**Kick-off: redundant power supply for our 2U server**

Our 2U server goes to customers who can't shut it down for a failed power supply. We need a 1+1 redundant supply: a cage that stays in the server, and two CRPS mains modules that are swapped from the aisle with the server running. Volume is 20,000 sets a year. It is a middle-priced product, so cost matters, but reliability comes first.

**Output**
- 1300 W in all, from either module alone: 12 V at 107 A, from which 5 V and 3.3 V (25 A each) and -12 V (0.5 A) are fed, and 5 V standby (3 A)
- Ride through a 10 ms mains dropout
- Fixed harness with ATX, two EPS, two PCIe and PMBus plugs

**Mains**
- Full power at 200 to 240 V, one C14 inlet per module
- Insulation to IEC 62368-1

**Fit**
- Module: 185 x 73.5 x 40 mm, 2 x 25 card edge (CRPS)
- Server's front frame: 102 wide, 82 high. Screws 95.8 apart across, 71.5 apart in height
- Two rear screws, 60 apart, 232 behind the frame
- At most 270 mm deep behind the frame, harness aside
- At most 3.5 kg with harness

**Service**
- No tools. One hand pushes a module in or pulls it out with 90 N at most
- A latched module withstands a 100 N pull on its handle
- The release needs 25 N at most
- A module can't be released while its cord is plugged in
- A module that is upside down must not reach its connector
- Each cord is held against a 50 N tug and freed by hand

**Environment**
- Indoors, intake air up to 45 °C
- Air comes from inside the server and leaves at the aisle, at most 20 K warmer
- No finger may reach a fan blade

Please come back with a layout, the main calculations and a list of what still needs testing.

The designer's answer:

**What the brief comes down to**

One module must carry everything. At an assumed 94 % efficiency it draws 1300 / 0.94 = 1383 W and loses 83 W. At 200 V that is 6.9 A, within the C14's 10 A. The backplane adds an estimated 12 W, so the air removes 95 W. The main mechanical case is a 100 N pull on a latched module.

**Fitting two modules into the frame**

1. **The modules stand on edge, side by side.** Stacked flat, they take 2 x 40 = 80 mm, and a 1.2 floor and 0.8 top use up the remaining 2 mm before any clearance. Flat and side by side they need 147 mm of a 102 mm frame. On edge, the cage is 84 wide and 77.5 high.

2. **The cage has a thick floor and a thin cover.** The floor is 1.2 mm galvanised steel and carries rails, fence, keys, stops and the rear foot. The cover is 0.8 mm. One 1.2 mm wrap would add about 251 x 225 x 0.4 mm of steel, or 0.18 kg. Threaded collars in the cover point outward into the floor and ears, so no screw stands in a module's way.

3. **Each bay is 40.6 mm wide for a 40 mm module.** Sprung strips on both wide faces take up the 0.6 mm. They also earth the case: a strip meets the cage wall about 48 mm before home, while the card edge enters its socket about 10 mm before home.

4. **A floor key runs in a slot in the module's lower wall.** An inverted module has no slot there and stops 20 mm short, with its card edge 10 mm from the socket.

**Sharing a 40 x 73.5 mm front**

5. **The fan takes the full 40 mm width.** The case is cut away round it, since its walls would leave only 38.2 mm. The inlet's 23 mm face comes next, and the latch gets the last 9 mm.

6. **The handle folds across the fan.** It is a U of 1.5 x 6.5 mm quarter-hard stainless 304, on lugs folded out of the fan opening. Two fingers spread 100 N over the 32.4 mm inside the grip, on a span of 35.9 mm: M = 50 x (17.95 - 8.1) = 493 N mm and the stress is 493 / 2.44 = 202 MPa. That is close to the yield of soft 304, about 210 MPa; quarter-hard yields at about 515 MPa. Wave washers hold it where it is left.

**A latch that holds 100 N and yields to a thumb**

7. **A steel leaf carries two folded teeth** that stand about 2 mm deep in windows of the cage's top sheet. A thumbscrew would hold too, but takes longer and takes no notice of the cord.
   - Each tooth bears 50 N on 0.8 x 0.8 mm: 78 MPa.
   - The cage pushes on the teeth about 4 mm above the leaf, so a pull bends them deeper into their windows. The leaf's neck then sees 100 x 4.1 / 0.79 = 520 MPa.
   - Release force: 6EIδ / (a²(3L - a)), with EI = 200,000 x 0.683, δ = 2.0, a = 27.4 and L = 56, gives about 16 N. A 1.0 mm leaf would need 30 N.
   - At its stop the 7.4 mm neck beside the teeth sees about 900 MPa, so the leaf is stainless 420, hardened to 46 HRC, which yields above 1200 MPa.

8. **The plug blocks the release.** The tab must move about 7 mm. A 16.3 mm high plug leaves it 2 mm.

9. **The cord has a toothed nylon strap and a sliding ring clamp.** The strap snaps into the panel. At a notch, 50 N acts on 0.8 x 6 mm: 10 MPa in tension.

**Getting the air through**

10. **Air enters at the rear and leaves through the module fans.** For a 15 K rise from 45 °C, 95 / (1.11 x 1005 x 15) gives 5.7 l/s. The chosen fan moves 13 l/s unobstructed.

11. **The backplane is cut away above and below its bridge.** A full board would close most of the bays' rear. The second bay's openings are about 9.4 cm². At 5.0 l/s for one working module that is 5.3 m/s, or 16 Pa of dynamic pressure, against the fan's 700 Pa. The first bay breathes beside the board.

**Power conversion**

12. **A boost stage, a resonant half bridge and synchronous rectifiers make 12.2 V.** The bulk capacitor is 820 µF. Between 400 and 333 V it gives 20.1 J, or 14.6 ms at 1383 W. One of 680 µF would give 12 ms, but under 10 ms if it were 20 % low. At the same 30 mm diameter the can grows from 50 to 50 x 820 / 680 = 60 mm, and lies between the standby transformer and the chokes. A flyback supplies standby power.

13. **Mains and output need an 8 mm barrier on the main board.** Polycarbonate film, 0.4 mm thick, lines the case on the mains side.

14. **Both modules feed one backplane.** Two upright 25 A converters on it make 5 V and 3.3 V. Those for -12 V and 5 V standby aren't in the model yet.

**Making 20,000 sets a year**

- Cage, ears, module cases, fan guards, handles, latch leaves and EMI strips: stamping dies. Each sheet part keeps one thickness, with reliefs where a bend needs them; the leaf is bent soft, then hardened.
- Heat sinks: aluminium 6063 profile, sawn, drilled and tapped, so each has one section.
- Latch tab and handle grip: moulded over their steel. Strap and clamp: moulded in PA6 V0, with the clamp drafted.
- Rectifier heat sinks: tinned copper blanks, soldered in.
- Films and labels: steel-rule die.
- Boards: six layers with heavy copper; the control card has four.
- Bought: fans, inlets, 125 A card-edge sockets, converters, magnetics, semiconductors, plugs, screws and rivets.

**Order of assembly**

1. Screw the cover to the floor.
2. Solder sockets, converters and harness to the backplane. Lead the harness through the rear panel's bushing, screw the backplane to the panel's standoffs, and tie the harness.
3. Slide the rear panel in, fit its eight screws, then the ears, plugs and labels.
4. For each module, screw the power devices to their heat sinks and the sinks to the main board, then solder the devices and the rest.
5. Close the base's front panel. Fit standoffs, film, earth lug, fan, guard, handle, inlet and latch.
6. Lower the board in behind the latch and connect it. Fit the lamp and the lined cover, which already carries its EMI strip, then the base's strip and the cord retainer.
7. Push both modules home. Test insulation, earth, load sharing and hot swap.

**Check against the brief**

| Target | Verdict |
|---|---|
| 1300 W and all rails from one module | Not met yet: the converters for -12 V and 5 V standby must still be added. The rest is to be tested |
| 10 ms dropout | To be tested: 14.6 ms at nominal capacitance. If the capacitor is 20 % low, it gives 11.6 ms from 400 V, but only about 10 ms from the low point of the bus's ripple, 1383 / (2 x 314 x 656 µF x 400) = 8 V below. That leaves no margin: the capacitor must be larger or of closer tolerance, and the dropout must be tested from there |
| Full power at 200 V | Inlet current met, 6.9 A of 10 A; output to be tested |
| IEC 62368-1 | To be tested |
| CRPS module and card edge | Met: 185 x 73.5 x 40 mm, 2 x 25 |
| Frame 102 x 82, and screws | Met: screws 95.8 x 71.5 apart, rear ones 60 apart and 232 back |
| Depth 270 mm | Met, 239 mm |
| Mass 3.5 kg | Estimated 3.0 kg; to be weighed |
| Push or pull 90 N | To be tested: the latch ramp alone takes about 35 N, and the socket's own force is still to be measured |
| 100 N on the handle | To be tested: the latch and the handle pass by calculation, but the panel has a web of only 3.9 mm between fan and inlet, whose bending must be worked out first |
| Release 25 N | Met by calculation for a module on its rails: 16 N at the tab's middle, 20 N at its rear end. Missed for one lifted against the cage top |
| No release with the cord in | To be tested with slim plugs |
| Upside-down module | Met, 10 mm short of the socket |
| Cord tug 50 N | To be tested: the strap sees 10 MPa in tension, but the ring pulls 19 mm beside it, and that bending must be worked out. Its barbs, the clamp, the pawl and freeing by hand are unproven |
| Air rise 20 K, 45 °C intake | To be tested; 15 K planned |
| Fan out of reach | Met: a 12 mm test finger can't reach the blades, 9 mm behind gaps of 4.5 to 6.1 mm |
| Cost | Not costed |
| Harness plugs | Met, all six drawn; leads to be sized for 107 A |
| Swap without tools, server running | Tools: met, by tab and handle. Running: to be tested |

**Trade-offs and open points**

- The 5 V and 3.3 V converters are single, so redundancy ends at the backplane. This stays open: the buyer must agree, or they must be doubled.
- A hook at the middle of the handle raises its stress to 368 MPa, which would bend soft 304. The quarter-hard handle stays below its yield, but springs back more in the die.
- If a module is lifted against the cage top, its teeth stand 2.6 mm deep and the leaf's stop allows only about 2.5. It must rest on its rails to release, so the teeth still have to be shortened.
- The cage screws have only 1.3 mm of thread.

design.py (build123d, millimetres) builds the pieces and their assembly, and ends with product, the parts list, where each made piece names the folder of its shop programs. Its other words: bodies: what moves as one, the first standing still; joins: how the copies of a body hold; joints: a tree, each at 0 in the pose drawn; stops: copies that meet at the end of a range; cables: drawn only; order: each copy with the way it comes from, and how far; show: about six seconds of the product at work; bends: pressed aside as the other moves; part_of: the larger machine; limbs: a latch, tab or flap that bends as part of its piece; yearly: how many are made in a year; spec: the ratings, loads, sizes and flows of such a product; tools: tool points with their payload. Part 1 of 2:

FILE: design.py
"""2U 1+1 redundant server power supply, 1300 W: a cage with a backplane and two hot-swap CRPS modules."""
from build123d import *


THIN, SHEET, PLATE, EAR_T = 0.8, 1.0, 1.2, 1.5  # sheet gauges; each is bent at an inside radius of its thickness
RELIEF = 1.2
BOARD, FILM, LABEL = 1.6, 0.4, 0.1
M3, M4, STANDOFF_D, TAP_DRILL = 3, 4, 4.2, 2.5
SINK_D, SINK_HOLE, SINK_DEPTH = 5.1, 4, 0.55  # countersink for an undercut M3 head
COLLAR_H, EAR_COLLAR_H, FLOOR_COLLAR_H = 1, 0.8, 0.5

# Cage: the mouth is at x = 0, the rear toward -x
CAGE_L, CAGE_W, CAGE_TOP = 225, 84, 77.5
RETURN_W = 10  # flanges that the floor is screwed to
LIP_TOP = 81.5
VENT_L, VENT_W, VENT_X, VENT_PITCH, VENT_STEP = 9.5, 2, -215, 4.3, 11.6
TOP_VENT_ROWS, SIDE_VENTS, SIDE_VENT_Z = (6, 6, 8, 6, 6, 8), (8, 5), 39
GUIDE_X, GUIDE_SLOT_Y, GUIDE_Z = (-161, -21), -7, 70.5
GUIDE_END_X, GUIDE_END_Y = -168, -12
WINDOW_X, WINDOW_W = (-15.5, -8), 3
STOP_X, STOP_Y, STOP_W, STOP_H = -185.5, (-25.5, 9.5), 9, 2.5
LOW_STOP_X, LOW_STOP_W, LOW_STOP_H = STOP_X + (THIN - PLATE) / 2, 12, 4
FLOOR_W, FOOT_L, FOOT_HOLES = 80, 14, (-30, 30)
FLOOR_SCREW_X, FLOOR_SCREW_Y = (-20, -110, -200), 36.2
RAIL_X, RAIL_Y, RAIL_L, RAIL_W, RAIL_H = -90, (11, 27.5), 170, 2, 1.2  # two under each module, higher than the screws' tips
FENCE_X, FENCE_SLOT_Y, FENCE_Z, NOSE_L = (-180, -5), 6.8, 7, 20
KEY_X, KEY_L, KEY_H, KEYWAY_W = -171, 12, 4, 3.2  # a module that is upside down stops 20 short of home
EAR_SPAN, EAR_H, EAR_L = 102, 82, 13
EAR_HOLE_D, EAR_HOLE_Y, EAR_HOLE_PITCH = 3.2, 47.9, 71.5
EAR_SCREW_X, EAR_SCREW_PITCH = -9, 40.5
EAR_SPARE_D, EAR_SPARE_Z, EAR_NOTCH = 4.5, (38.7, 48.3), 4.5
REAR_FLANGE, REAR_SCREW_X, REAR_SCREW_Y, REAR_SCREW_Z = 9, -220, (-32, 24), (11.5, 66.5)
SILL_SCREW_Y, REAR_GRILLE = (-14, 14), (6.5, 6.5, 11, 10)
BUSH_D, BUSH_L, BUSH_AT, TIE_W = 25, 4.5, (14, 30.5), 3.6  # harness exit, and the cable tie that takes its pull
LABELS = {"rating": (110, 56, -117, 39), "part": (14, 50, -53.3, 36.5), "serial": (12.5, 70, -36.3, 38)}  # l, h, x, z

# Backplane: its x is the cage's y, its y the cage's z. Air passes beside it, and above and below the bridge between its sockets
BACK_POST, BACK_Y, BACK_Z = 22, (-24, 40.5), (3, 75.5)
BACK_X = -CAGE_L + BACK_POST
AIRWAY_Y, BRIDGE_Z, BAND_Z, TAB = (-1, 29.5), (18.5, 42.5), 61.5, 8
BACK_HOLES = [(1.5, 7), (26.5, 7), (-18, 71), (26.5, 71)]
CONVERTER_Y, CONVERTER, CONVERTER_Z = -19, (9, 22, 15.5), {"+5V": 21, "+3V3": 43.5}
COMB_L, COMB_BASE, COMB_H, COMB_FIN, COMB_PITCH, COMB_FINS = 19.5, 3, 15, 1.2, 4.1, 6
COMB_BOSS, COMB_TAP, COMB_DRILL = 6, 6, 8
COMB_HOLES = [(CONVERTER_Y - (CONVERTER[0] + COMB_BOSS) / 2, z) for z in CONVERTER_Z.values()]
HARNESS_PADS = [*[(net, 5.5 + 5.8 * k, z, 4) for net, z in (("+12V", 38), ("GND", 23)) for k in range(4)],
                ("+5V", -17, 6.5, 3), ("+3V3", -17, 57.2, 3), ("+5VSB", 0.5, 63.7, 1.4)]  # net, y, z, hole
SIGNAL_PADS = [(net, 3.3 + k * 2.54, 63.5, 1) for k, net in enumerate("START PG SENSE SDA SCL ALERT -12V".split())]
BUNDLE = [*[(4.2 * (k - 1.5), 5.6 * s) for s in (1, -1) for k in range(4)],  # each lead's place in the bushing, on the side of its pad
          (-9, -1.6), (-9, 1.6), (-4.4, 8.7), (0, 2), (0, -2), (0, 9.6), (4.4, 8.7)]
LEAD_CORNERS = {4: (4.5, 12.5), 3: (11, 5), 2: (8, 7)}  # by diameter: how far behind the board a lead turns aside, and turns into the bushing
ROUND_CONVERTER = {"+5V": (-4, 14), "+3V3": (-3, 52)}  # a corner that takes these leads past their converters
PLUG_X, PLUG_L, PLUG_H, PLUG_PITCH = -280, 20, 9.6, 4.2
ATX_Y, EPS_Y, PCIE_Y, PMBUS_Y, PMBUS = 38, (76, 98), (120, 142), 159, (14, 13, 2.6)
SOCKET_L, SOCKET_W, SOCKET_H, SOCKET_DEPTH = 70, 9.3, 15, 11  # CRPS card edge socket, 2 x 25 at 2.54

# Module, lying flat: x to the front, y from the fan's side to the latch's, z up from the base
MOD_L, MOD_W, MOD_H = 185, 73.5, 40  # CRPS
BAY_Y, BAY_Z = (MOD_H + PLATE) / 2, 2.6  # its EMI strip holds it against the fence
LEAD_IN = (10, 1.5)  # on the walls' rear corners
FAN, FAN_L, FAN_PITCH, FAN_BORE, FAN_HOLE = 40, 28, 32, 38, 3.5  # 40 mm fan
FAN_SCREW, FAN_SCREW_L, FAN_SCREW_HEAD, FAN_SCREW_HOLE = 4, 10, 6, 4.2
FAN_Y, FAN_Z = SHEET + 0.8 + FAN / 2, MOD_H / 2
FAN_CUT_X, FAN_CUT_Y, FAN_OPENING, FAN_CORNER = -29.5, 42.1, 35, 8
HUB_D, HUB_TOP_D, HUB_RISE, HUB_LABEL_D, SPOKE_W, EYE_D = 26, 20.5, 1.5, 20, 2, 7.4
INLET_Y, INLET_Z, INLET_PROUD = 53.1, 22, 4
INLET_FACE, INLET_CUT, INLET_CORNER = (23, 32), (19.8, 27.3), 5
LAMP_Y, STRAP_Y, EDGE_Z = 60.6, 54.1, 3.6
STRAP_SLOT = (4.5, 3.2)
EARTH_AT, STUD_L, LUG_T = (-23, 62), 8, 0.8
PANEL_FLANGE, PANEL_SCREW_X, PANEL_SCREW_Z = 8.2, -5.2, (6, 33)
BRACE_Y = (42.4, 49.4)  # flanges that take the handle's pull into floor and cover
COVER_FLANGE, COVER_SCREW_X, COVER_SCREW_Z = 9.5, (-35, -170), 35
GRILLE_HOLE, GRILLE_PITCH, GRILLE_Z = 5, 6, 7
FILM_X, FILM_R = (-150, -40), 1  # films line floor, walls and lid on the mains side

# EMI strips, in a recess on each wide face: they press with 9 N on the cage's wall and on each other
STRIP_X, STRIP_L, STRIP_T, STRIP_SPINE, STRIP_SPAN, STRIP_FINGERS = -50, 59, 0.1, 3.5, 12, 10
STRIP_H, STRIP_FREE = 0.9, 1.3  # as they sit, and as they are bent
RECESS, RECESS_H = (17.5, 61), 0.3

# Latch
LEAF_T, LEAF_W, LEAF_Y, LEAF_Z, LEAF_R = 0.8, 16, 70, 18.5, 2.2
LATCH_STOP_Y, LATCH_SWING, LATCH_FREE = 66, 6.3, 5.5  # its window's sill; degrees to there, and until the teeth are well clear of the cage
ROOT_X, ROOT_PAD, ROOT_RIVET_D, ROOT_RIVET_PITCH = -40, (8, 12), 2.5, 6.4
PAD_H = MOD_W - SHEET - LEAF_Y - LEAF_T
TOOTH_X, TOOTH_PITCH, TOOTH_TOP, TOOTH_LAND, TOOTH_RAMP = (-15, -8.6), 12.2, 76.1, 1.2, 3
CRANK_X, TAB_Y = 7.5, 64.9
TAB_X, TAB_W, TAB_T = (10, 30), 19, 3.4
TAB_RAMP = (4, 1.4)  # a thick plug lifts the tab by the ramp under its nose

# Handle
PIVOT_X, PIVOT_D, TENON_D, LUG_W, LUG_BASE = 4.5, 3, 2.2, 6.5, 17
HANDLE_T, WASHER, WASHER_GAP = 1.5, 0.5, 0.7  # the rivet's shoulder leaves the wave washer its spring
LUG_Y = [FAN_Y + s * (FAN_OPENING / 2 - 1.5 * SHEET) for s in (-1, 1)]
HANDLE_ARMS = [y + s * (SHEET / 2 + WASHER_GAP + HANDLE_T / 2) for y, s in zip(LUG_Y, (-1, 1))]
HANDLE_W, HANDLE_REACH, HANDLE_SWING = 6.5, 17.5, 65
GRIP_FROM, GRIP_WALL = 9.5, 1

# Cord retainer
STRAP_W, STRAP_T, STRAP_STRAIGHT, STRAP_R, STRAP_ARC = 6, 1.4, 52, 45, 45
NOTCH_PITCH, NOTCH_DEPTH = 2, 0.6
FORK_X, FORK_Y, BARB_X, BARB_Y = (-3.8, 5.5), (0.7, 1.5), -1.3, 2.05
STRAP_POSES = [Pos(0.7, 0, 0) * Rot(0, 3, 0), Rot(0, 9, -10)]
CLAMP_X, CLAMP_W, CLAMP_WALL, RING_R, RING_Y = 37, 11, 1.3, 8.8, -19
PAWL_L, PAWL_T, PAWL_PRELOAD, PAWL_LIFT, CLAMP_TRAVEL = 11, 1, 0.2, 8, 70  # the notches hold for the first 28; then the clamp comes off the tip
STRAP_GAP, PAWL_X = STRAP_T / 2 + 0.15, CLAMP_X - CLAMP_W / 2 - PAWL_L + 2
DRAFT = 0.6

# Main board and its large parts
POST_H, BOARD_FRONT, BOARD_MARGIN = 5, -31, 2
BOARD_TOP = POST_H + BOARD
EDGE_W, EDGE_L, FINGER_PITCH = 65.8, 11, 2.54  # CRPS card edge, 2 x 25
FRONT_POSTS, REAR_POSTS = [[(x, y) for y in (6.5, 67)] for x in (-35.5, -179)]
MIDDLE_POSTS = [(-119, 6.5), (-118.5, 37)]
BOARD_HOLES = FRONT_POSTS + MIDDLE_POSTS + REAR_POSTS
SINK_FACE_Y, SPINE, FOOT, FOOT_SCREW = 22, 4, (13, 5), -9.5
FIN_L, FIN_T, FIN_PITCH, FINS, EAVE = 15, 1.2, 4.4, 7, 6
DEVICE_Z, DEVICE_TAB, LEAD_OUT, LEAD_STAGGER, LEAD_HOLE = 4.5 * FIN_PITCH, 2.6, 2.5, 4, 1.2
FET_LEADS, DIODE_LEADS = [(2.54, 0), (0, LEAD_STAGGER), (-2.54, 0)], [(2.54, 0), (-2.54, 0)]  # TO-220F with its back on the sink: pin 1 at +x
BRIDGE_LEADS = [(x, 0) for x in (7.62, 2.54, -2.54, -7.62)]
FET_X, DIODE_X, BRIDGE_X = (-46, -97.5, -109.5), -58, -77
PFC_SINK = {"ends": (-90, -40), "devices": (FET_X[0], DIODE_X, BRIDGE_X), "feet": (-45, -86)}
LLC_SINK = {"ends": (-115, -92), "devices": FET_X[1:], "feet": (-96, -111)}
CHOKE_AT, FILTER_AT, BULK_AT, BULK_D, BULK_L = (-56, 37.5), (-61.5, 58), (-104, 55.5), 30, 60
TRANSFORMER_AT, STANDBY_AT = (-136, 23), (-144.5, 60.5)
OUTPUT_LUGS = [(net, TRANSFORMER_AT[0] - 11, TRANSFORMER_AT[1] + (k - 2.5) * 5.2, 3.2) for k, net in enumerate("SA SA RAW RAW SB SB".split())]
FLAG_X, FLAG_H, FLAG_TAILS, TAIL_W, TAIL_HOLE = (-169, -148), 29, (-154, -150), 1.8, 2.2  # the rectifiers' copper heat sinks
FLAG_Y = {"SA": TRANSFORMER_AT[1] - 18, "SB": TRANSFORMER_AT[1] + 18}
FLAG_PADS = [(net, x, y, TAIL_HOLE) for net, y in FLAG_Y.items() for x in FLAG_TAILS]
CARD_L, CARD_H, CARD_AT, HEADER = 38, 30, (-94, 36.5), 2
HEADER_NETS = "G1 CS PGND VS VINS BUS HOT VCC UP FB SS PUMP GL - - GH HB".split()
CARD_PINS = [(net, (len(HEADER_NETS) // 2 - k) * HEADER) for k, net in enumerate(HEADER_NETS) if net != "-"]
MAINS_PADS, FAN_PLUG, LAMP_PADS = [(-34, 49.5), (-34, 44)], (-161.5, 68), (-171, 69)

UP = (Align.CENTER, Align.CENTER, Align.MIN)
DOWN = (Align.CENTER, Align.CENTER, Align.MAX)


def on(point, normal):
    """A place on a face, with z along its normal."""
    return Plane(point, z_dir=normal).location


# Countersunk screws: at the head's face, z outward
EAR_SCREWS = [on((EAR_SCREW_X, s * (CAGE_W / 2 + EAR_T), (EAR_H + k * EAR_SCREW_PITCH) / 2), (0, s, 0)) for s in (-1, 1) for k in (-1, 1)]
FLOOR_SCREWS = [on((x, s * FLOOR_SCREW_Y, 0), (0, 0, -1)) for x in FLOOR_SCREW_X for s in (-1, 1)]
REAR_SCREWS = [on((REAR_SCREW_X, y, CAGE_TOP), (0, 0, 1)) for y in REAR_SCREW_Y]
REAR_SCREWS += [on((REAR_SCREW_X, s * CAGE_W / 2, z), (0, s, 0)) for s in (-1, 1) for z in REAR_SCREW_Z]
SILL_SCREWS = [on((REAR_SCREW_X, y, 0), (0, 0, -1)) for y in SILL_SCREW_Y]
COVER_SCREWS = [on((x, y, COVER_SCREW_Z), (0, s, 0)) for x in COVER_SCREW_X for y, s in ((0, -1), (MOD_W, 1))]
PANEL_SCREWS = [on((PANEL_SCREW_X, MOD_W, z), (0, 1, 0)) for z in PANEL_SCREW_Z]
BRACE_SCREWS = [on((PANEL_SCREW_X, sum(BRACE_Y) / 2, z), (0, 0, s)) for z, s in ((0, -1), (MOD_H, 1))]
# Tapped collars: at their foot, z the way they rise
EAR_COLLARS = [p * Pos(0, 0, -EAR_T) for p in EAR_SCREWS]
FLOOR_COLLARS = [p * Pos(0, 0, -PLATE) for p in FLOOR_SCREWS]
REAR_COLLARS = [p * Pos(0, 0, -THIN - SHEET) * Rot(180, 0, 0) for p in REAR_SCREWS]
REAR_COLLARS += [p * Pos(0, 0, -PLATE - SHEET) * Rot(180, 0, 0) for p in SILL_SCREWS]
LID_COLLARS = [p * Pos(0, 0, -SHEET - THIN) * Rot(180, 0, 0) for p in COVER_SCREWS]
PANEL_GAP = 0.1
PANEL_COLLARS = [p * Pos(0, 0, -2 * SHEET - PANEL_GAP) * Rot(180, 0, 0) for p in PANEL_SCREWS + BRACE_SCREWS[:1]]
PANEL_COLLARS.append(BRACE_SCREWS[1] * Pos(0, 0, -THIN - SHEET) * Rot(180, 0, 0))
RAILS = [Pos(RAIL_X, s * y, PLATE) for s in (-1, 1) for y in RAIL_Y]
KEYS = [Pos(KEY_X, s * BAY_Y) * Rot(0, 0, 90 + 90 * s) for s in (-1, 1)]  # at the lance's root, y toward its window
BASE_RECESS, LID_RECESS = Pos(STRIP_X, MOD_W / 2, SHEET), Pos(STRIP_X, MOD_W / 2, MOD_H - THIN) * Rot(180, 0, 0)
ROOT = Pos(ROOT_X, MOD_W - SHEET, LEAF_Z) * Rot(90, 0, 0)
ROOT_RIVETS = [on((ROOT_X, LEAF_Y, LEAF_Z + s * ROOT_RIVET_PITCH / 2), (0, -1, 0)) for s in (-1, 1)]
TOOTH_Z = [LEAF_Z + s * TOOTH_PITCH / 2 for s in (-1, 1)]


def bent(points, t, radius=None):
    """The section of a strip along its middle line."""
    with BuildSketch() as section:
        with BuildLine():
            FilletPolyline(*points, radius=radius or 1.5 * t)
        trace(line_width=t)
    face = section.face()
    return face if face.normal_at().Z > 0 else -face


def rounded(length, width, radius):
    with BuildSketch() as outline:
        RectangleRounded(length, width, radius)
    return outline.sketch


def disc(d):
    with BuildSketch() as outline:
        Circle(d / 2)
    return outline.sketch


def window(xs, ys, radius=0, mode=Mode.ADD):
    """A rectangle between its limits, in the open sketch."""
    with Locations((sum(xs) / 2, sum(ys) / 2)):
        size = abs(xs[1] - xs[0]), abs(ys[1] - ys[0])
        RectangleRounded(*size, radius, mode=mode) if radius else Rectangle(*size, mode=mode)


def block(xs, ys, zs, mode=Mode.ADD):
    """A box between its limits, in the open part."""
    with Locations((sum(xs) / 2, sum(ys) / 2, sum(zs) / 2)):
        Box(abs(xs[1] - xs[0]), abs(ys[1] - ys[0]), abs(zs[1] - zs[0]), mode=mode)


def countersinks(places, t):
    with Locations(*places):
        Cone(SINK_HOLE / 2, SINK_D / 2, SINK_DEPTH, align=DOWN, mode=Mode.SUBTRACT)
        Cylinder(SINK_HOLE / 2, t, align=DOWN, mode=Mode.SUBTRACT)


def collars(places, t, height):
    with Locations(*places):
        Cylinder((M3 + t) / 2, height, align=UP)
        with Locations((0, 0, height)):
            Cylinder(M3 / 2, height + t, align=DOWN, mode=Mode.SUBTRACT)


def ramp(plane, corner, length, height, reach):
    """Cuts a lead-in off a corner of the open part, `reach` to both sides of the plane."""
    with BuildSketch() as wedge:
        Polygon(corner, (corner[0] + length, corner[1]), (corner[0], corner[1] + height), align=None)
    extrude(plane * wedge.sketch, reach, both=True, mode=Mode.SUBTRACT)


def pad_holes(pads):
    for _, x, y, d in pads:
        with Locations((x, y)):
            Circle(d / 2, mode=Mode.SUBTRACT)


def emboss(places, top, height, t):
    """Raises the outline `top` out of the sheet, with walls at 45 degrees."""
    with BuildPart() as form:
        extrude(Pos(0, 0, height) * top, -height, taper=-45)
    for place in places:
        add(place * form.part)
        add(place * Pos(0, 0, -t) * form.part, mode=Mode.SUBTRACT)


def lances(places, width, height, t):
    """Tabs that turn up out of their windows. A place lies at the root, in the sheet's middle, with y toward the window."""
    with BuildPart() as tab:
        with BuildSketch(Plane.YZ):
            window((-t / 2, t / 2), (0, height))
            window((-1.5 * t, 0), (0, t / 2))
            fillet(vertices().sort_by_distance((-t / 2, t / 2))[0], t / 2)
        extrude(amount=width / 2, both=True)
    for place in places:
        add(place * tab.part)


# ---------------------------------------------------------------- cage

def make_cage_cover():
    side, low, top = (CAGE_W - THIN) / 2, PLATE + THIN / 2, CAGE_TOP - THIN / 2
    inner, flat = CAGE_W / 2 - RETURN_W, CAGE_W / 2 - 2 * THIN
    with BuildPart() as cover:
        with BuildSketch(Plane.YZ):
            add(bent([(-inner, low), (-side, low), (-side, top), (side, top), (side, low), (inner, low)], THIN))
        extrude(amount=-CAGE_L)
        with BuildSketch(Plane.XY.offset(CAGE_TOP)):
            with Locations([(VENT_X + row * VENT_PITCH, (column - 2.5) * VENT_STEP) for column, rows in enumerate(TOP_VENT_ROWS) for row in range(rows)]):
                SlotOverall(VENT_L, VENT_W, rotation=90)
            for y in [bay + MOD_H / 2 - z for bay in (-BAY_Y, BAY_Y) for z in TOOTH_Z]:
                window(WINDOW_X, (y - WINDOW_W / 2, y + WINDOW_W / 2), 0.4)
            window((GUIDE_X[0], GUIDE_X[1] + RELIEF), (GUIDE_SLOT_Y, 1.8))
            window((GUIDE_END_X, GUIDE_X[0]), (GUIDE_END_Y, 1.8))
            window((-2.2, 0), (-flat, flat))
            for y in STOP_Y:
                window((STOP_X - STOP_H, STOP_X), (y - STOP_W / 2, y + STOP_W / 2))
        extrude(amount=-THIN, mode=Mode.SUBTRACT)
        with BuildSketch(Plane.XZ):  # vents
            with Locations((VENT_X + (SIDE_VENTS[0] - 1) * VENT_PITCH / 2, SIDE_VENT_Z)), GridLocations(VENT_PITCH, VENT_STEP, *SIDE_VENTS):
                SlotOverall(VENT_L, VENT_W, rotation=90)
        extrude(amount=CAGE_W, both=True, mode=Mode.SUBTRACT)
        with BuildSketch(Plane.YZ.offset(GUIDE_X[0])):  # guide between the bays
            add(bent([(3, top), (0, top), (0, GUIDE_Z)], THIN))
        extrude(amount=GUIDE_X[1] - GUIDE_X[0])
        ramp(Plane.XZ, (GUIDE_X[1], GUIDE_Z), -NOSE_L, CAGE_TOP - 2 * THIN - GUIDE_Z, THIN)
        with BuildSketch(Plane.XZ):
            add(bent([(-4, top), (-THIN / 2, top), (-THIN / 2, LIP_TOP)], THIN))
        extrude(amount=flat - RELIEF, both=True)
        lances([Pos(STOP_X, y, top) * Rot(180, 0, 90) for y in STOP_Y], STOP_W, STOP_H, THIN)  # stops for the modules
        countersinks(REAR_SCREWS, THIN)
        collars(EAR_COLLARS, THIN, EAR_COLLAR_H)
        collars(FLOOR_COLLARS, THIN, FLOOR_COLLAR_H)
    return cover.part

def make_cage_floor():
    with BuildPart() as floor:
        with BuildSketch():
            window((-CAGE_L - FOOT_L, 0), (-FLOOR_W / 2, FLOOR_W / 2), 1)
            with Locations([(-CAGE_L - FOOT_L / 2, y) for y in FOOT_HOLES]):
                SlotOverall(6, 3.8, mode=Mode.SUBTRACT)
            window((FENCE_X[0] - 2 * RELIEF, FENCE_X[1] + RELIEF), (-1.5 * PLATE, FENCE_SLOT_Y), mode=Mode.SUBTRACT)
            with Locations(KEYS):
                window((-KEY_L / 2, KEY_L / 2), (0, KEY_H), mode=Mode.SUBTRACT)
            for y in (-BAY_Y, BAY_Y):
                window((LOW_STOP_X - LOW_STOP_H, LOW_STOP_X), (y - LOW_STOP_W / 2, y + LOW_STOP_W / 2), mode=Mode.SUBTRACT)
        extrude(amount=PLATE)
        with BuildSketch(Plane.YZ.offset(FENCE_X[0])):  # one fence between the bays; its nose rises from under the modules' corners
            add(bent([(-3 * PLATE, PLATE / 2), (0, PLATE / 2), (0, FENCE_Z)], PLATE))
        extrude(amount=FENCE_X[1] - FENCE_X[0])
        ramp(Plane.XZ, (FENCE_X[1], FENCE_Z), -NOSE_L, 2 * PLATE - FENCE_Z, PLATE)
        lances([key * Pos(0, 0, PLATE / 2) for key in KEYS], KEY_L, KEY_H, PLATE)
        lances([Pos(LOW_STOP_X, y, PLATE / 2) * Rot(0, 0, 90) for y in (-BAY_Y, BAY_Y)], LOW_STOP_W, LOW_STOP_H, PLATE)  # stops
        emboss(RAILS, rounded(RAIL_L, RAIL_W, 0.9), RAIL_H, PLATE)
        countersinks(FLOOR_SCREWS + SILL_SCREWS, PLATE)
    return floor.part


def make_rear_panel():
    x, side, top = -CAGE_L + SHEET / 2, CAGE_W / 2 - THIN - SHEET / 2, CAGE_TOP - THIN - SHEET / 2
    tip, sill = -CAGE_L + REAR_FLANGE, PLATE + SHEET / 2
    low, shoulder, neck = sill + 3 * SHEET, top - 3 * SHEET, side - 3 * SHEET
    lands = [(BUSH_AT, BUSH_D / 2 + GRILLE_HOLE), *[(hole, STANDOFF_D / 2 + GRILLE_HOLE) for hole in BACK_HOLES]]
    vents = [place.position + (0, SIDE_VENT_Z) for place in GridLocations(*REAR_GRILLE)]
    vents = [vent for vent in vents if all((vent - centre).length > radius for centre, radius in lands)]
    with BuildPart() as panel:
        with BuildSketch(Plane.XY.offset(low)):
            add(bent([(tip, -side), (x, -side), (x, side), (tip, side)], SHEET))
        extrude(amount=shoulder - low)
        with BuildSketch(Plane.XZ):
            add(bent([(x, low), (x, top), (tip, top)], SHEET))
        extrude(amount=neck, both=True)
        with BuildSketch(Plane.XZ):  # the sill takes the modules' push into the floor
            add(bent([(x, shoulder), (x, sill), (tip, sill)], SHEET))
        extrude(amount=CAGE_W / 2 - RETURN_W - 1, both=True)
        with BuildSketch(Plane.YZ.offset(-CAGE_L)):
            with Locations(BACK_HOLES):
                Circle(STANDOFF_D / 2)
            with Locations(BUSH_AT):
                Circle(BUSH_D / 2)
            with Locations(vents):
                RectangleRounded(GRILLE_HOLE, GRILLE_HOLE, 0.5)
        extrude(amount=SHEET, mode=Mode.SUBTRACT)
        collars(REAR_COLLARS, SHEET, COLLAR_H)
    return panel.part


def make_ear():
    """The near ear; turned over, it is the far one."""
    wall = -CAGE_W / 2
    with BuildPart() as ear:
        with BuildSketch():
            add(bent([(-EAR_L, wall - EAR_T / 2), (-EAR_T / 2, wall - EAR_T / 2), (-EAR_T / 2, -EAR_SPAN / 2)], EAR_T, 1.3 * EAR_T))
        extrude(amount=EAR_H)
        fillet(ear.edges().filter_by(Axis.X).group_by(Axis.Y)[0] + ear.edges().filter_by(Axis.Y).group_by(Axis.X)[0], 1)
        with BuildSketch(Plane.YZ):
            with Locations((-EAR_HOLE_Y, EAR_H / 2)), GridLocations(0, EAR_HOLE_PITCH, 1, 2):
                Circle(EAR_HOLE_D / 2)
            window((wall, wall - 4.5), ((EAR_H - EAR_NOTCH) / 2, (EAR_H + EAR_NOTCH) / 2))
        extrude(amount=-3, mode=Mode.SUBTRACT)
        with BuildSketch(Plane.XZ.offset(-wall)):
            with Locations([(EAR_SCREW_X + 0.5, z) for z in EAR_SPARE_Z]):
                Circle(EAR_SPARE_D / 2)
        extrude(amount=EAR_T, mode=Mode.SUBTRACT)
        countersinks(EAR_SCREWS[:2], EAR_T)
    return ear.part


def make_label(kind):
    with BuildPart() as label:
        extrude(rounded(*LABELS[kind][:2], 1.5), LABEL)
    return label.part


def make_backplane():
    with BuildPart() as board:
        with BuildSketch():
            window(BACK_Y, BACK_Z)
            window(AIRWAY_Y, (BACK_Z[0], BRIDGE_Z[0]), mode=Mode.SUBTRACT)
            window(AIRWAY_Y, (BRIDGE_Z[1], BAND_Z), mode=Mode.SUBTRACT)
            with Locations(BACK_HOLES + COMB_HOLES):
                Rectangle(TAB, TAB)
            fillet(vertices(), 1)
            with Locations(BACK_HOLES + COMB_HOLES):
                Circle(1.6, mode=Mode.SUBTRACT)
            pad_holes(HARNESS_PADS)
        extrude(amount=BOARD)
    return board.part


def comb_section():
    """About its screw; the face at +x lies on the converter."""
    face = COMB_BOSS / 2
    with BuildSketch() as section:
        Rectangle(COMB_BOSS, COMB_PITCH)
        with Locations((face - COMB_BASE / 2, 0)):
            Rectangle(COMB_BASE, (COMB_FINS - 1) * COMB_PITCH)
        with Locations((face - COMB_H / 2, 0)), GridLocations(0, COMB_PITCH, 1, COMB_FINS):
            Rectangle(COMB_H, COMB_FIN)
        fillet(section.vertices(), 0.5)
    return section.sketch


def make_rail_heat_sink():  # its fins lie along the first bay's airway
    with BuildPart() as sink:
        extrude(Plane.YZ * comb_section(), COMB_L, dir=(-1, 0, 0))
        with Locations(on((0, 0, 0), (1, 0, 0))):
            Cylinder(M3 / 2, COMB_TAP, align=DOWN, mode=Mode.SUBTRACT)
            Cylinder(TAP_DRILL / 2, COMB_DRILL, align=DOWN, mode=Mode.SUBTRACT)
    return sink.part


# ---------------------------------------------------------------- module

def make_module_base():
    half, flat = SHEET / 2, 2 * SHEET
    flange_y, notch_z = MOD_W - SHEET - PANEL_GAP - half, (LEAF_Z - LEAF_W / 2 - 0.6, LEAF_Z + LEAF_W / 2 + 0.6)
    with BuildPart() as base:
        with BuildSketch(Plane.YZ.offset(-MOD_L)):
            add(bent([(half, MOD_H), (half, half), (MOD_W - half, half), (MOD_W - half, MOD_H)], SHEET))
        extrude(amount=MOD_L - RELIEF)
        ramp(Plane.XZ, (-MOD_L, MOD_H), LEAD_IN[0], -LEAD_IN[1], MOD_W)
        block((-MOD_L, KEY_X + KEY_L / 2 + 1), (0, SHEET), ((MOD_H - KEYWAY_W) / 2, (MOD_H + KEYWAY_W) / 2), Mode.SUBTRACT)  # keyway
        block((-flat, 0), (MOD_W - SHEET, MOD_W), (flat, MOD_H))
        block((FAN_CUT_X, 0), (0, FAN_CUT_Y), (0, flat + half), Mode.SUBTRACT)  # the fan is as high as the case
        block((FAN_CUT_X + RELIEF, 0), (0, SHEET), (0, MOD_H), Mode.SUBTRACT)
        with BuildSketch():  # front panel, folded from the fan's wall
            add(bent([(FAN_CUT_X + RELIEF, half), (-half, half), (-half, flange_y - flat)], SHEET))
        extrude(amount=MOD_H)
        for z0, z1 in ((flat + 0.2, notch_z[0]), (notch_z[1], MOD_H - RELIEF)):  # its flanges under the other wall
            with BuildSketch(Plane.XY.offset(z0)):
                add(bent([(-half, INLET_Y), (-half, flange_y), (-PANEL_FLANGE, flange_y)], SHEET))
            extrude(amount=z1 - z0)
        block((-SHEET, 0), (LATCH_STOP_Y, flange_y), notch_z, Mode.SUBTRACT)  # the latch's window
        for z, edge, s in ((SHEET + PANEL_GAP + half, 0, 1), (MOD_H - THIN - half, MOD_H, -1)):  # braces
            block((-SHEET, 0), (BRACE_Y[0] - SHEET, BRACE_Y[1] + SHEET), (edge, z + 1.7 * s), Mode.SUBTRACT)
            with BuildSketch(Plane.XZ.offset(-BRACE_Y[1])):
                add(bent([(-half, FAN_Z), (-half, z), (-PANEL_FLANGE, z)], SHEET))
            extrude(amount=BRACE_Y[1] - BRACE_Y[0])
        with BuildSketch(Plane.YZ):
            with Locations((FAN_Y, FAN_Z)):  # 40 mm fan
                chamfer(Rectangle(FAN_OPENING, FAN_OPENING).vertices(), FAN_CORNER)
                with GridLocations(FAN_PITCH, FAN_PITCH, 2, 2):
                    Circle(FAN_SCREW_HOLE / 2)
            with Locations((INLET_Y, INLET_Z)):  # IEC 60320 C14, snap-in
                chamfer(Rectangle(*INLET_CUT).vertices().group_by(Axis.X)[0], INLET_CORNER)
            with Locations((LAMP_Y, EDGE_Z)):
                Circle(1.5)
            with Locations((STRAP_Y, EDGE_Z)):
                Rectangle(*STRAP_SLOT)
        extrude(amount=-SHEET, mode=Mode.SUBTRACT)
        with BuildSketch(Plane.XY.offset(FAN_Z - LUG_BASE / 2)):  # lugs for the handle, folded out of the fan's opening
            for y, s in zip(LUG_Y, (-1, 1)):
                add(bent([(-half, y + 3 * s * SHEET), (-half, y), (PIVOT_X + LUG_W, y)], SHEET))
        extrude(amount=LUG_BASE)
        with BuildSketch(Plane((PIVOT_X, 0, FAN_Z), x_dir=(1, 0, 0), z_dir=(0, 1, 0))):  # they taper to their eyes
            heel, flank = 1.5 - PIVOT_X, Vector(LUG_W / 2, 0).rotate(Axis.Z, 40)
            window((heel, LUG_W), (-LUG_BASE / 2, LUG_BASE / 2))
            Polygon((heel, -LUG_BASE / 2), (flank.X, -flank.Y), (flank.X, flank.Y), (heel, LUG_BASE / 2), align=None, mode=Mode.SUBTRACT)
            Circle(LUG_W / 2, mode=Mode.SUBTRACT)
            Circle(PIVOT_D / 2 + 0.05)
        extrude(amount=FAN, mode=Mode.SUBTRACT)
        with BuildSketch(Plane.XZ.offset(-MOD_W)):  # slots for the latch's teeth
            for z in TOOTH_Z:
                window((TOOTH_X[0] - 1, TOOTH_X[1] + 0.6), (z - 1, z + 1), 0.4)
        extrude(amount=SHEET, mode=Mode.SUBTRACT)
        emboss([ROOT], rounded(*ROOT_PAD, 2), PAD_H, SHEET)
        with Locations(ROOT_RIVETS):
            Cylinder(ROOT_RIVET_D / 2 + 0.05, LEAF_T + SHEET, align=DOWN, mode=Mode.SUBTRACT)
        emboss([BASE_RECESS], rounded(*RECESS, 1), RECESS_H, SHEET)
        with Locations(BOARD_HOLES):
            Cylinder(STANDOFF_D / 2, SHEET, align=UP, mode=Mode.SUBTRACT)
        with Locations(EARTH_AT):
            Cylinder(M4 / 2, SHEET, align=UP, mode=Mode.SUBTRACT)
        countersinks(COVER_SCREWS + PANEL_SCREWS + BRACE_SCREWS[:1], SHEET)
        collars(PANEL_COLLARS, SHEET, COLLAR_H)
    return base.part


def make_module_cover():
    near, far, top = SHEET + THIN / 2, MOD_W - SHEET - THIN / 2, MOD_H - THIN / 2
    flat, rear, low = (SHEET + 2 * THIN, MOD_W - SHEET - 2 * THIN), -MOD_L + 2 * THIN + 0.6, MOD_H - COVER_FLANGE
    with BuildPart() as cover:
        with BuildSketch(Plane.YZ.offset(rear)):
            add(bent([(near, low), (near, top), (far, top), (far, low)], THIN))
        extrude(amount=-rear - RELIEF)
        block((FAN_CUT_X, 0), (0, FAN_CUT_Y), (0, MOD_H), Mode.SUBTRACT)
        block((-PANEL_FLANGE - 0.5, 0), (flat[1] - 1, MOD_W), (0, MOD_H), Mode.SUBTRACT)
        with BuildSketch(Plane.XZ.offset(-flat[0] - 0.2)):  # rear grille
            add(bent([(rear + 1, top), (-MOD_L + THIN / 2, top), (-MOD_L + THIN / 2, GRILLE_Z)], THIN))
        extrude(amount=flat[0] - flat[1] + 0.4)
        with BuildSketch(Plane.YZ.offset(-MOD_L)):
            with Locations((MOD_W / 2, 22.6)), GridLocations(GRILLE_PITCH, GRILLE_PITCH, 11, 5):
                RectangleRounded(GRILLE_HOLE, GRILLE_HOLE, 0.5)
        extrude(amount=THIN, mode=Mode.SUBTRACT)
        emboss([LID_RECESS], rounded(*RECESS, 1), RECESS_H, THIN)
        countersinks(BRACE_SCREWS[1:], THIN)
        collars(LID_COLLARS, THIN, COLLAR_H)
    return cover.part


def make_emi_strip():
    """A slotted bow that is stuck down by its spine, at the rear; its free edge slides in the recess."""
    start, low = (STRIP_SPINE - STRIP_SPAN) / 2, STRIP_T / 2
    with BuildPart() as strip:
        with BuildSketch(Plane.XZ):
            add(bent([(start - STRIP_SPINE, low), (start, low), (start + STRIP_SPAN / 2, STRIP_H - low), (start + STRIP_SPAN, low)], STRIP_T, 0.5))
        extrude(amount=STRIP_L / 2, both=True)
        with BuildSketch():
            with Locations((start + STRIP_SPAN / 2, 0)), GridLocations(0, STRIP_L / STRIP_FINGERS, 1, STRIP_FINGERS - 1):
                Rectangle(STRIP_SPAN - 2, 1)
        extrude(amount=2 * STRIP_H, mode=Mode.SUBTRACT)
    return strip.part


def make_fan_guard():
    eye = FAN_PITCH / 2
    with BuildPart() as guard:
        with BuildSketch():
            with PolarLocations(0, 4):
                add(bent([(-eye, eye), (-10, 13), (-3, 11.4)], SPOKE_W, 12))
            Circle(HUB_D / 2)
            with GridLocations(FAN_PITCH, FAN_PITCH, 2, 2):
                Circle(EYE_D / 2)
                Circle(FAN_SCREW_HOLE / 2, mode=Mode.SUBTRACT)
        extrude(amount=THIN)
        emboss([Pos(0, 0, THIN)], disc(HUB_TOP_D), HUB_RISE, THIN)
    return guard.part


def make_hub_label():
    with BuildPart() as label:
        Cylinder(HUB_LABEL_D / 2, LABEL, align=UP)
    return label.part


def make_latch_leaf():
    middle, edge = LEAF_Y + LEAF_T / 2, TOOTH_PITCH / 2 - LEAF_R - 0.2
    with BuildPart() as leaf:
        with BuildSketch(Plane.XY.offset(LEAF_Z)):
            with BuildLine():
                arm = Line((ROOT_X - 4.5, middle), (CRANK_X - LEAF_R, middle))
                down = JernArc(arm @ 1, (1, 0), LEAF_R, -90)
                drop = Line(down @ 1, (CRANK_X, TAB_Y + LEAF_R))
                out = JernArc(drop @ 1, (0, -1), LEAF_R, 90)
                Line(out @ 1, (TAB_X[1] - TAB_RAMP[0], TAB_Y))
            trace(line_width=LEAF_T)
        extrude(amount=LEAF_W / 2, both=True)
        for s in (-1, 1):
            block((TOOTH_X[0] - RELIEF, TOOTH_X[1] + RELIEF), (LEAF_Y, TOOTH_TOP), (LEAF_Z + s * edge, LEAF_Z + s * LEAF_W), Mode.SUBTRACT)
        with BuildSketch(Plane.YZ.offset(TOOTH_X[0])):
            add(bent([(TOOTH_TOP, TOOTH_Z[0]), (middle, TOOTH_Z[0]), (middle, TOOTH_Z[1]), (TOOTH_TOP, TOOTH_Z[1])], LEAF_T, LEAF_R))
        extrude(amount=TOOTH_X[1] - TOOTH_X[0])
        with BuildSketch():  # lead-in of 30 degrees
            Polygon((TOOTH_X[0], TOOTH_TOP - TOOTH_RAMP), (TOOTH_X[1] - TOOTH_LAND, TOOTH_TOP), (TOOTH_X[0], TOOTH_TOP), align=None)
        extrude(amount=MOD_H, mode=Mode.SUBTRACT)
        with Locations(ROOT_RIVETS):
            Cylinder(ROOT_RIVET_D / 2 + 0.05, LEAF_T, align=DOWN, mode=Mode.SUBTRACT)
        with Locations([on((x, TAB_Y, LEAF_Z), (0, 1, 0)) for x in (15, 22)]):  # keys for the tab
            Cylinder(2, LEAF_T, mode=Mode.SUBTRACT)
    return leaf.part


def make_latch_tab():
    with BuildPart() as tab:
        with BuildSketch(Plane.XZ.offset(-TAB_Y)):
            window(TAB_X, (LEAF_Z - TAB_W / 2, LEAF_Z + TAB_W / 2))
            fillet(vertices().group_by(Axis.X)[-1], 2.5)
        extrude(amount=TAB_T / 2, both=True)
        fillet(tab.faces().filter_by(Axis.Y).edges().filter_by(lambda edge: edge.center().X > TAB_X[0] + 0.1), 0.9)
        ramp(Plane.XY.offset(LEAF_Z), (TAB_X[1], TAB_Y - TAB_T / 2), -TAB_RAMP[0], TAB_RAMP[1], TAB_W)
        add(make_latch_leaf(), mode=Mode.SUBTRACT)
    return tab.part


def handle_section(start, t):
    low, high = HANDLE_ARMS
    return bent([(start, low), (HANDLE_REACH, low), (HANDLE_REACH, high), (start, high)], t, 3.5)


def make_handle():
    """It swings about its y axis."""
    with BuildPart() as handle:
        extrude(handle_section(0, HANDLE_T), HANDLE_W / 2, both=True)
        with Locations([on((0, y, 0), (0, 1, 0)) for y in HANDLE_ARMS]):
            Cylinder(HANDLE_W / 2, HANDLE_T)
            Cylinder(TENON_D / 2 + 0.05, HANDLE_T, mode=Mode.SUBTRACT)
    return handle.part


def make_handle_grip():
    with BuildPart() as grip:
        extrude(handle_section(GRIP_FROM, HANDLE_T + 2 * GRIP_WALL), HANDLE_W / 2 + GRIP_WALL, both=True)
        fillet(grip.faces().filter_by(Axis.Z).edges().filter_by(lambda edge: edge.center().X > GRIP_FROM + 0.1), 1.3)
        add(make_handle(), mode=Mode.SUBTRACT)
    return grip.part

def make_cord_strap():
    """Along x from the middle of the panel; the notches take the clamp's pawl."""
    notch = [(0, 1), (0, -NOTCH_DEPTH), (-1.4, 0), (-1.4, 1)]
    (tip, root), (slit, shank) = FORK_X, FORK_Y
    with BuildPart() as strap:
        with BuildSketch():
            with BuildLine():
                Line((root, 0), (STRAP_STRAIGHT, 0))
                bow = JernArc((STRAP_STRAIGHT, 0), (1, 0), STRAP_R, STRAP_ARC)
            trace(line_width=STRAP_T)
            window((-BARB_X, root + 1.5), (-shank, shank))  # its end is the shoulder on the panel
            window((0, root), (-slit, slit), mode=Mode.SUBTRACT)
            with Locations([(PAWL_X + 0.1 + k * NOTCH_PITCH, STRAP_T / 2) for k in range(-4, 15)]):
                Polygon(*notch, align=None, mode=Mode.SUBTRACT)
        extrude(amount=STRAP_W / 2, both=True)
        fillet(strap.faces().sort_by_distance(bow @ 1)[0].edges().sort_by(SortBy.LENGTH)[:2], STRAP_W / 2 - 0.3)
        with BuildSketch():  # the fork's legs run on through the panel and end in barbs
            Polygon((root, slit), (root, shank), (BARB_X, shank), (BARB_X, BARB_Y), (BARB_X - 0.9, BARB_Y), (tip, shank), (tip, slit + 0.2), (BARB_X, slit), align=None)
            mirror(about=Plane.XZ)
        extrude(amount=2, both=True)
    return strap.part


def strap_slot():
    """The way of the strap through the clamp, from the pawl's tooth on."""
    with BuildPart() as slot:
        with BuildSketch(Plane.XY.offset(PAWL_X - CLAMP_X)):
            Rectangle(2 * STRAP_GAP, STRAP_W + 0.2)
        extrude(amount=CLAMP_W + PAWL_L, taper=-DRAFT)
    return slot.part


def make_cord_clamp():
    """It slides on the strap along z; x is the cage's y, and y is up."""
    gap, high, half = STRAP_GAP, STRAP_W / 2 + 0.2, CLAMP_W / 2
    back, front = gap + CLAMP_WALL, -gap - CLAMP_WALL
    with BuildPart() as clamp:
        with BuildSketch():
            with BuildLine():
                ring = CenterArc((RING_Y, 0), RING_R, 80, 190)
                TangentArc(ring @ 1, (front + 0.5, -4.6), tangent=ring % 1)
            trace(line_width=CLAMP_WALL)
            with Locations((RING_Y, 0)):
                with PolarLocations(RING_R + CLAMP_WALL / 2, 7, 100, 105):  # ratchet teeth
                    Polygon((-0.3, -1), (0.8, 0.5), (0.8, 0.9), (-0.3, 0.9), align=None)
                with PolarLocations(RING_R + 1.5, 1, 230):  # thumb lug
                    Rectangle(3, CLAMP_WALL)
            window((front, -gap), (-10, 12.5))
            window((front, back), (-high - CLAMP_WALL, high + CLAMP_WALL))
            Polygon((front + 0.5, 9.2), (front - 3.8, 9.2), (front + 0.5, 4.6), align=None)  # turns the band's tail down inside the ring
            Polygon((front, 10), (-9.5, 10), (-9.5, 9), (-8.2, 7.9), (-7.6, 7.9), (-7.6, 8.7), (front, 8.7), align=None)  # hook
        extrude(amount=half)
        draft(clamp.faces().filter_by(Axis.Z, reverse=True), Plane.XY, DRAFT)
        mirror(about=Plane.XY)
        with BuildSketch(-Plane.XY.offset(-half)):  # pawl, with an edge above the strap to lift it by
            window((gap - 0.1, gap + PAWL_T + 0.1), (-high - 1.1, 2.5))
            window((front, -gap + 0.1), (-high, high))  # and a lip that keeps the strap against it
        extrude(amount=PAWL_L, taper=DRAFT)
        add(strap_slot(), mode=Mode.SUBTRACT)
        with BuildSketch(Plane.XZ):
            tooth, tip = PAWL_X - CLAMP_X, STRAP_T / 2 - NOTCH_DEPTH - PAWL_PRELOAD
            Polygon((gap + 0.4, tooth), (tip, tooth), (gap + 0.4, tooth - 2), align=None)
        extrude(amount=2, both=True)
    return clamp.part


def device_pads(at_x, leads, nets="----"):
    return [(net, at_x + x, SINK_FACE_Y + LEAD_OUT + y, LEAD_HOLE) for net, (x, y) in zip(nets, leads)]


def make_main_board():
    with BuildPart() as board:
        with BuildSketch():
            window((-MOD_L + 1, BOARD_FRONT), (BOARD_MARGIN, MOD_W - BOARD_MARGIN), 1)
            window((-MOD_L - EDGE_L, -MOD_L + 3), ((MOD_W - EDGE_W) / 2, (MOD_W + EDGE_W) / 2))  # CRPS card edge
            with Locations(BOARD_HOLES + SINK_FEET):
                Circle(1.6, mode=Mode.SUBTRACT)
            pad_holes(OUTPUT_LUGS + FLAG_PADS + device_pads(DIODE_X, DIODE_LEADS) + device_pads(BRIDGE_X, BRIDGE_LEADS))
            for x in FET_X:
                pad_holes(device_pads(x, FET_LEADS))
        extrude(amount=BOARD)
        chamfer(board.edges().filter_by(Axis.Y).group_by(Axis.X)[0], 0.4)
    return board.part


def make_control_card():
    with BuildPart() as card:
        with BuildSketch():
            window((-CARD_L / 2, CARD_L / 2), (0, CARD_H), 1)
        extrude(amount=BOARD)
    return card.part


def make_insulator():
    """It lines floor and walls up to the cover's flanges."""
    front, near, low, high = BOARD_FRONT + 1, SHEET + FILM / 2, SHEET + RECESS_H + FILM / 2, MOD_H - COVER_FLANGE - 0.2
    with BuildPart() as film:
        with BuildSketch(Plane.YZ.offset(FILM_X[0])):
            add(bent([(near, high), (near, low), (MOD_W - near, low), (MOD_W - near, high)], FILM, FILM_R))
        extrude(amount=front - FILM_X[0])
        block((ROOT_X - 7, front), (LEAF_Y, MOD_W), (0, MOD_H), Mode.SUBTRACT)  # clear of the latch
        with Locations([(front, y) for y in (0, MOD_W)]):  # and of the posts
            Box(2 * (front - FILM_X[1]), 21, 2 * MOD_H, mode=Mode.SUBTRACT)
        with Locations(MIDDLE_POSTS):
            Cylinder(2.6, MOD_H, mode=Mode.SUBTRACT)
    return film.part


def make_lid_insulator():
    with BuildPart() as film:
        with BuildSketch():
            window(FILM_X, (SHEET + 2 * THIN, MOD_W - SHEET - 2 * THIN), 1)
        extrude(amount=FILM)
    return film.part


SINK_FEET = [(x, SINK_FACE_Y + FOOT_SCREW) for sink in (PFC_SINK, LLC_SINK) for x in sink["feet"]]


def sink_section():
    with BuildSketch() as section:
        window((-SPINE, 0), (0, FINS * FIN_PITCH))
        window((-FOOT[0], 0), (0, FOOT[1]))
        for k in range(1, FINS + 1):  # the top two run on over the devices
            window((-SPINE - FIN_L, EAVE if k > FINS - 2 else 0), (k * FIN_PITCH - FIN_T / 2, k * FIN_PITCH + FIN_T / 2))
        fillet(section.vertices(), 0.5)
    return section.sketch


def make_heat_sink(ends, devices, feet):
    with BuildPart() as sink:
        extrude(Plane.YZ.offset(ends[0]) * sink_section(), ends[1] - ends[0], dir=(1, 0, 0))
        with Locations([on((x, 0, DEVICE_Z), (0, 1, 0)) for x in devices]):
            Cylinder(M3 / 2, SPINE, align=DOWN, mode=Mode.SUBTRACT)
        with Locations([(x, FOOT_SCREW, 0) for x in feet]):
            Cylinder(M3 / 2, FOOT[1], align=UP, mode=Mode.SUBTRACT)
    return sink.part


def make_rectifier_heat_sink():
    """A copper flag that is soldered in beside the rectifiers' drains; the rest of its edge stands clear of the board."""
    with BuildPart() as flag:
        with BuildSketch():
            window(FLAG_X, (2, FLAG_H))
            window((FLAG_TAILS[0] - TAIL_HOLE, FLAG_X[1]), (0, 2))
            with Locations([(x, 0) for x in FLAG_TAILS]):
                Rectangle(TAIL_W, BOARD + 1, align=(Align.CENTER, Align.MAX))
            fillet(vertices().filter_by_position(Axis.Y, 1, FLAG_H), 1)
        extrude(amount=THIN)
    return flag.part


# ---------------------------------------------------------------- bought parts

def make_flat_screw(length):
    with BuildPart() as screw:
        Cone(SINK_HOLE / 2, SINK_D / 2, SINK_DEPTH, align=DOWN)
        Cylinder(M3 / 2, length, align=DOWN)
        with PolarLocations(0, 2, 0, 180):
            Box(2.8, 0.6, 0.9, align=DOWN, mode=Mode.SUBTRACT)
    return screw.part


def make_pan_screw(d, length, head=5.6):
    with BuildPart() as screw:
        Cylinder(head / 2, 2.4, align=UP)
        fillet(screw.edges().sort_by(Axis.Z)[-1], 1.3)
        Cylinder(d / 2, length, align=DOWN)
        with Locations((0, 0, 2.4)), PolarLocations(0, 2, 0, 180):
            Box(3, 0.7, 1.4, align=DOWN, mode=Mode.SUBTRACT)
    return screw.part


def make_ring(outside, bore, height):
    with BuildPart() as ring:
        Cylinder(outside / 2, height, align=UP)
        Cylinder(bore / 2, height, align=UP, mode=Mode.SUBTRACT)
    return ring.part


def make_rivet(d, grip):
    with BuildPart() as rivet:
        with BuildSketch(Plane.XZ):
            with BuildLine():
                Polyline((0.875 * d, 0), (d / 2, 0), (d / 2, -grip), (0.875 * d, -grip))
                RadiusArc((0.875 * d, -grip), (0, -grip - 0.6 * d), 0.94 * d)
                Line((0, -grip - 0.6 * d), (0, 0.6 * d))
                RadiusArc((0, 0.6 * d), (0.875 * d, 0), 0.94 * d)
            make_face()
        revolve(axis=Axis.Z)
    return rivet.part


def make_shoulder_rivet():
    """Its shoulder turns in the lug, and its tenon is staked outside the handle."""
    shoulder = SHEET + WASHER_GAP
    with BuildPart() as rivet:
        Cylinder(2.5, 1, align=UP)
        fillet(rivet.edges().sort_by(Axis.Z)[-1], 0.8)
        Cylinder(PIVOT_D / 2, shoulder, align=DOWN)
        Cylinder(TENON_D / 2, shoulder + HANDLE_T, align=DOWN)
        with Locations((0, 0, -shoulder - HANDLE_T)):
            Cylinder(0.75 * TENON_D, 0.7, align=DOWN)
    return rivet.part


def make_stud():
    with BuildPart() as stud:
        Cylinder(M4 / 2, STUD_L, align=UP)
    return stud.part


def make_nut():
    with BuildPart() as nut:
        with BuildSketch():
            RegularPolygon(3.5, 6, major_radius=False)
            Circle(M4 / 2, mode=Mode.SUBTRACT)
        extrude(amount=3.2)
    return nut.part


def make_fan_frame():
    """The outlet face is at z = 0."""
    with BuildPart() as frame:
        extrude(rounded(FAN, FAN, 3), -FAN_L)
        Cylinder(FAN_BORE / 2, FAN_L, align=DOWN, mode=Mode.SUBTRACT)
        Cylinder(10.5, 4, align=DOWN)
        with PolarLocations(14.5, 4, 45):
            Box(10, 1.5, 4, align=DOWN)
        Cylinder(4, 18, align=DOWN)
        with GridLocations(FAN_PITCH, FAN_PITCH, 2, 2):
            Cylinder(FAN_HOLE / 2, FAN_L, align=DOWN, mode=Mode.SUBTRACT)
    return frame.part


def make_fan_rotor():
    with BuildPart() as rotor:
        with Locations((0, 0, -15.5)):
            with PolarLocations(13.5, 7):
                Box(11, 0.9, 19, rotation=(35, 0, 0))
            Cylinder(FAN_BORE / 2 - 0.6, 22, mode=Mode.INTERSECT)
            Cylinder(10.5, 22)
        Cylinder(4.05, 18.1, align=DOWN, mode=Mode.SUBTRACT)
    return rotor.part


def make_inlet():
    """IEC 60320 C14: x across, y toward the latch, z out of the panel."""
    floor = INLET_PROUD - 18
    with BuildPart() as inlet:
        extrude(rounded(*INLET_FACE[::-1], 2), INLET_PROUD)
        with BuildSketch():
            Rectangle(INLET_CUT[1] - 0.1, INLET_CUT[0] - 0.1)
            chamfer(vertices().group_by(Axis.Y)[0], INLET_CORNER)
        extrude(amount=floor - 2)
        with BuildSketch(Plane.XZ):  # snap barbs
            edge = INLET_CUT[1] / 2
            Polygon((edge - 0.5, -SHEET), (edge + 0.5, -SHEET), (edge - 0.5, -7), align=None)
            mirror(about=Plane.YZ)
        extrude(amount=3, both=True)
        with BuildSketch(Plane.XY.offset(floor)):
            Rectangle(24.25, 16.3)
            chamfer(vertices().group_by(Axis.Y)[0], 4.5)
            fillet(vertices().group_by(Axis.Y)[-1], 2.5)
        extrude(amount=18, mode=Mode.SUBTRACT)
        for x, y, length in ((-7, 2, 12), (7, 2, 12), (0, -2, 15)):
            with Locations((x, y, floor)):
                Box(2, 4, length, align=UP)
                Box(0.8, 4, 8, align=DOWN)
    return inlet.part


def make_lamp():
    with BuildPart() as lamp:
        Cylinder(1.5, 5.2, align=UP)
        fillet(lamp.edges().sort_by(Axis.Z)[-1], 1.45)
        Cylinder(1.9, 1, align=UP)
        Box(3, 0.5, 4, align=DOWN)
    return lamp.part


def make_socket():
    with BuildPart() as socket:
        Box(SOCKET_W, SOCKET_L, SOCKET_H, align=UP)
        with Locations((0, 0, SOCKET_H)):
            Box(BOARD + 0.4, EDGE_W + 0.5, SOCKET_DEPTH, align=DOWN, mode=Mode.SUBTRACT)
        chamfer(socket.faces().sort_by(Axis.Z)[-1].inner_wires()[0].edges(), 1.4)
    return socket.part


def make_bushing():
    with BuildPart() as bushing:
        with BuildSketch(Plane.XZ):
            r = BUSH_D / 2
            Polygon((r - 1.5, -1.5), (r + 1.5, -1.5), (r + 1.5, 0), (r, 0), (r, SHEET), (r + 0.5, SHEET), (r - 0.5, BUSH_L), (r - 1.5, BUSH_L), align=None)
        revolve(axis=Axis.Z)
    return bushing.part


def make_cable_tie():
    return make_ring(BUSH_D - 1, BUSH_D - 3.4, TIE_W)


def make_device(width, thick, leads):
    """An insulated power package: its back is at y = 0, the board at z = 0."""
    foot = DEVICE_Z - 12.6
    with BuildPart() as device:
        block((-width / 2, width / 2), (0, DEVICE_TAB), (foot, DEVICE_Z + 3.3))
        block((-width / 2, width / 2), (0, thick), (foot, DEVICE_Z - 3.3))
        for x, y in leads:
            block((x - 0.7, x + 0.7), (LEAD_OUT - 0.7, LEAD_OUT + y + 0.7), (foot - 0.8, foot))
            with Locations((x, LEAD_OUT + y, foot)):
                Cylinder(LEAD_HOLE / 2 - 0.04, foot + BOARD + 1, align=DOWN)
        with Locations(on((0, 0, DEVICE_Z), (0, 1, 0))):
            Cylinder(1.6, DEVICE_TAB, align=UP, mode=Mode.SUBTRACT)
    return device.part


def make_choke(d, bore, length):
    """A wound toroid that stands on its base, with its axis along x."""
    with BuildPart() as choke:
        with Locations(on((0, 0, d / 2 + 1), (1, 0, 0))):
            Cylinder(d / 2, length)
            Cylinder(bore / 2, length, mode=Mode.SUBTRACT)
        fillet(choke.edges().filter_by(GeomType.CIRCLE), 3)
        Box(length, 0.8 * d, 2, align=UP)
    return choke.part
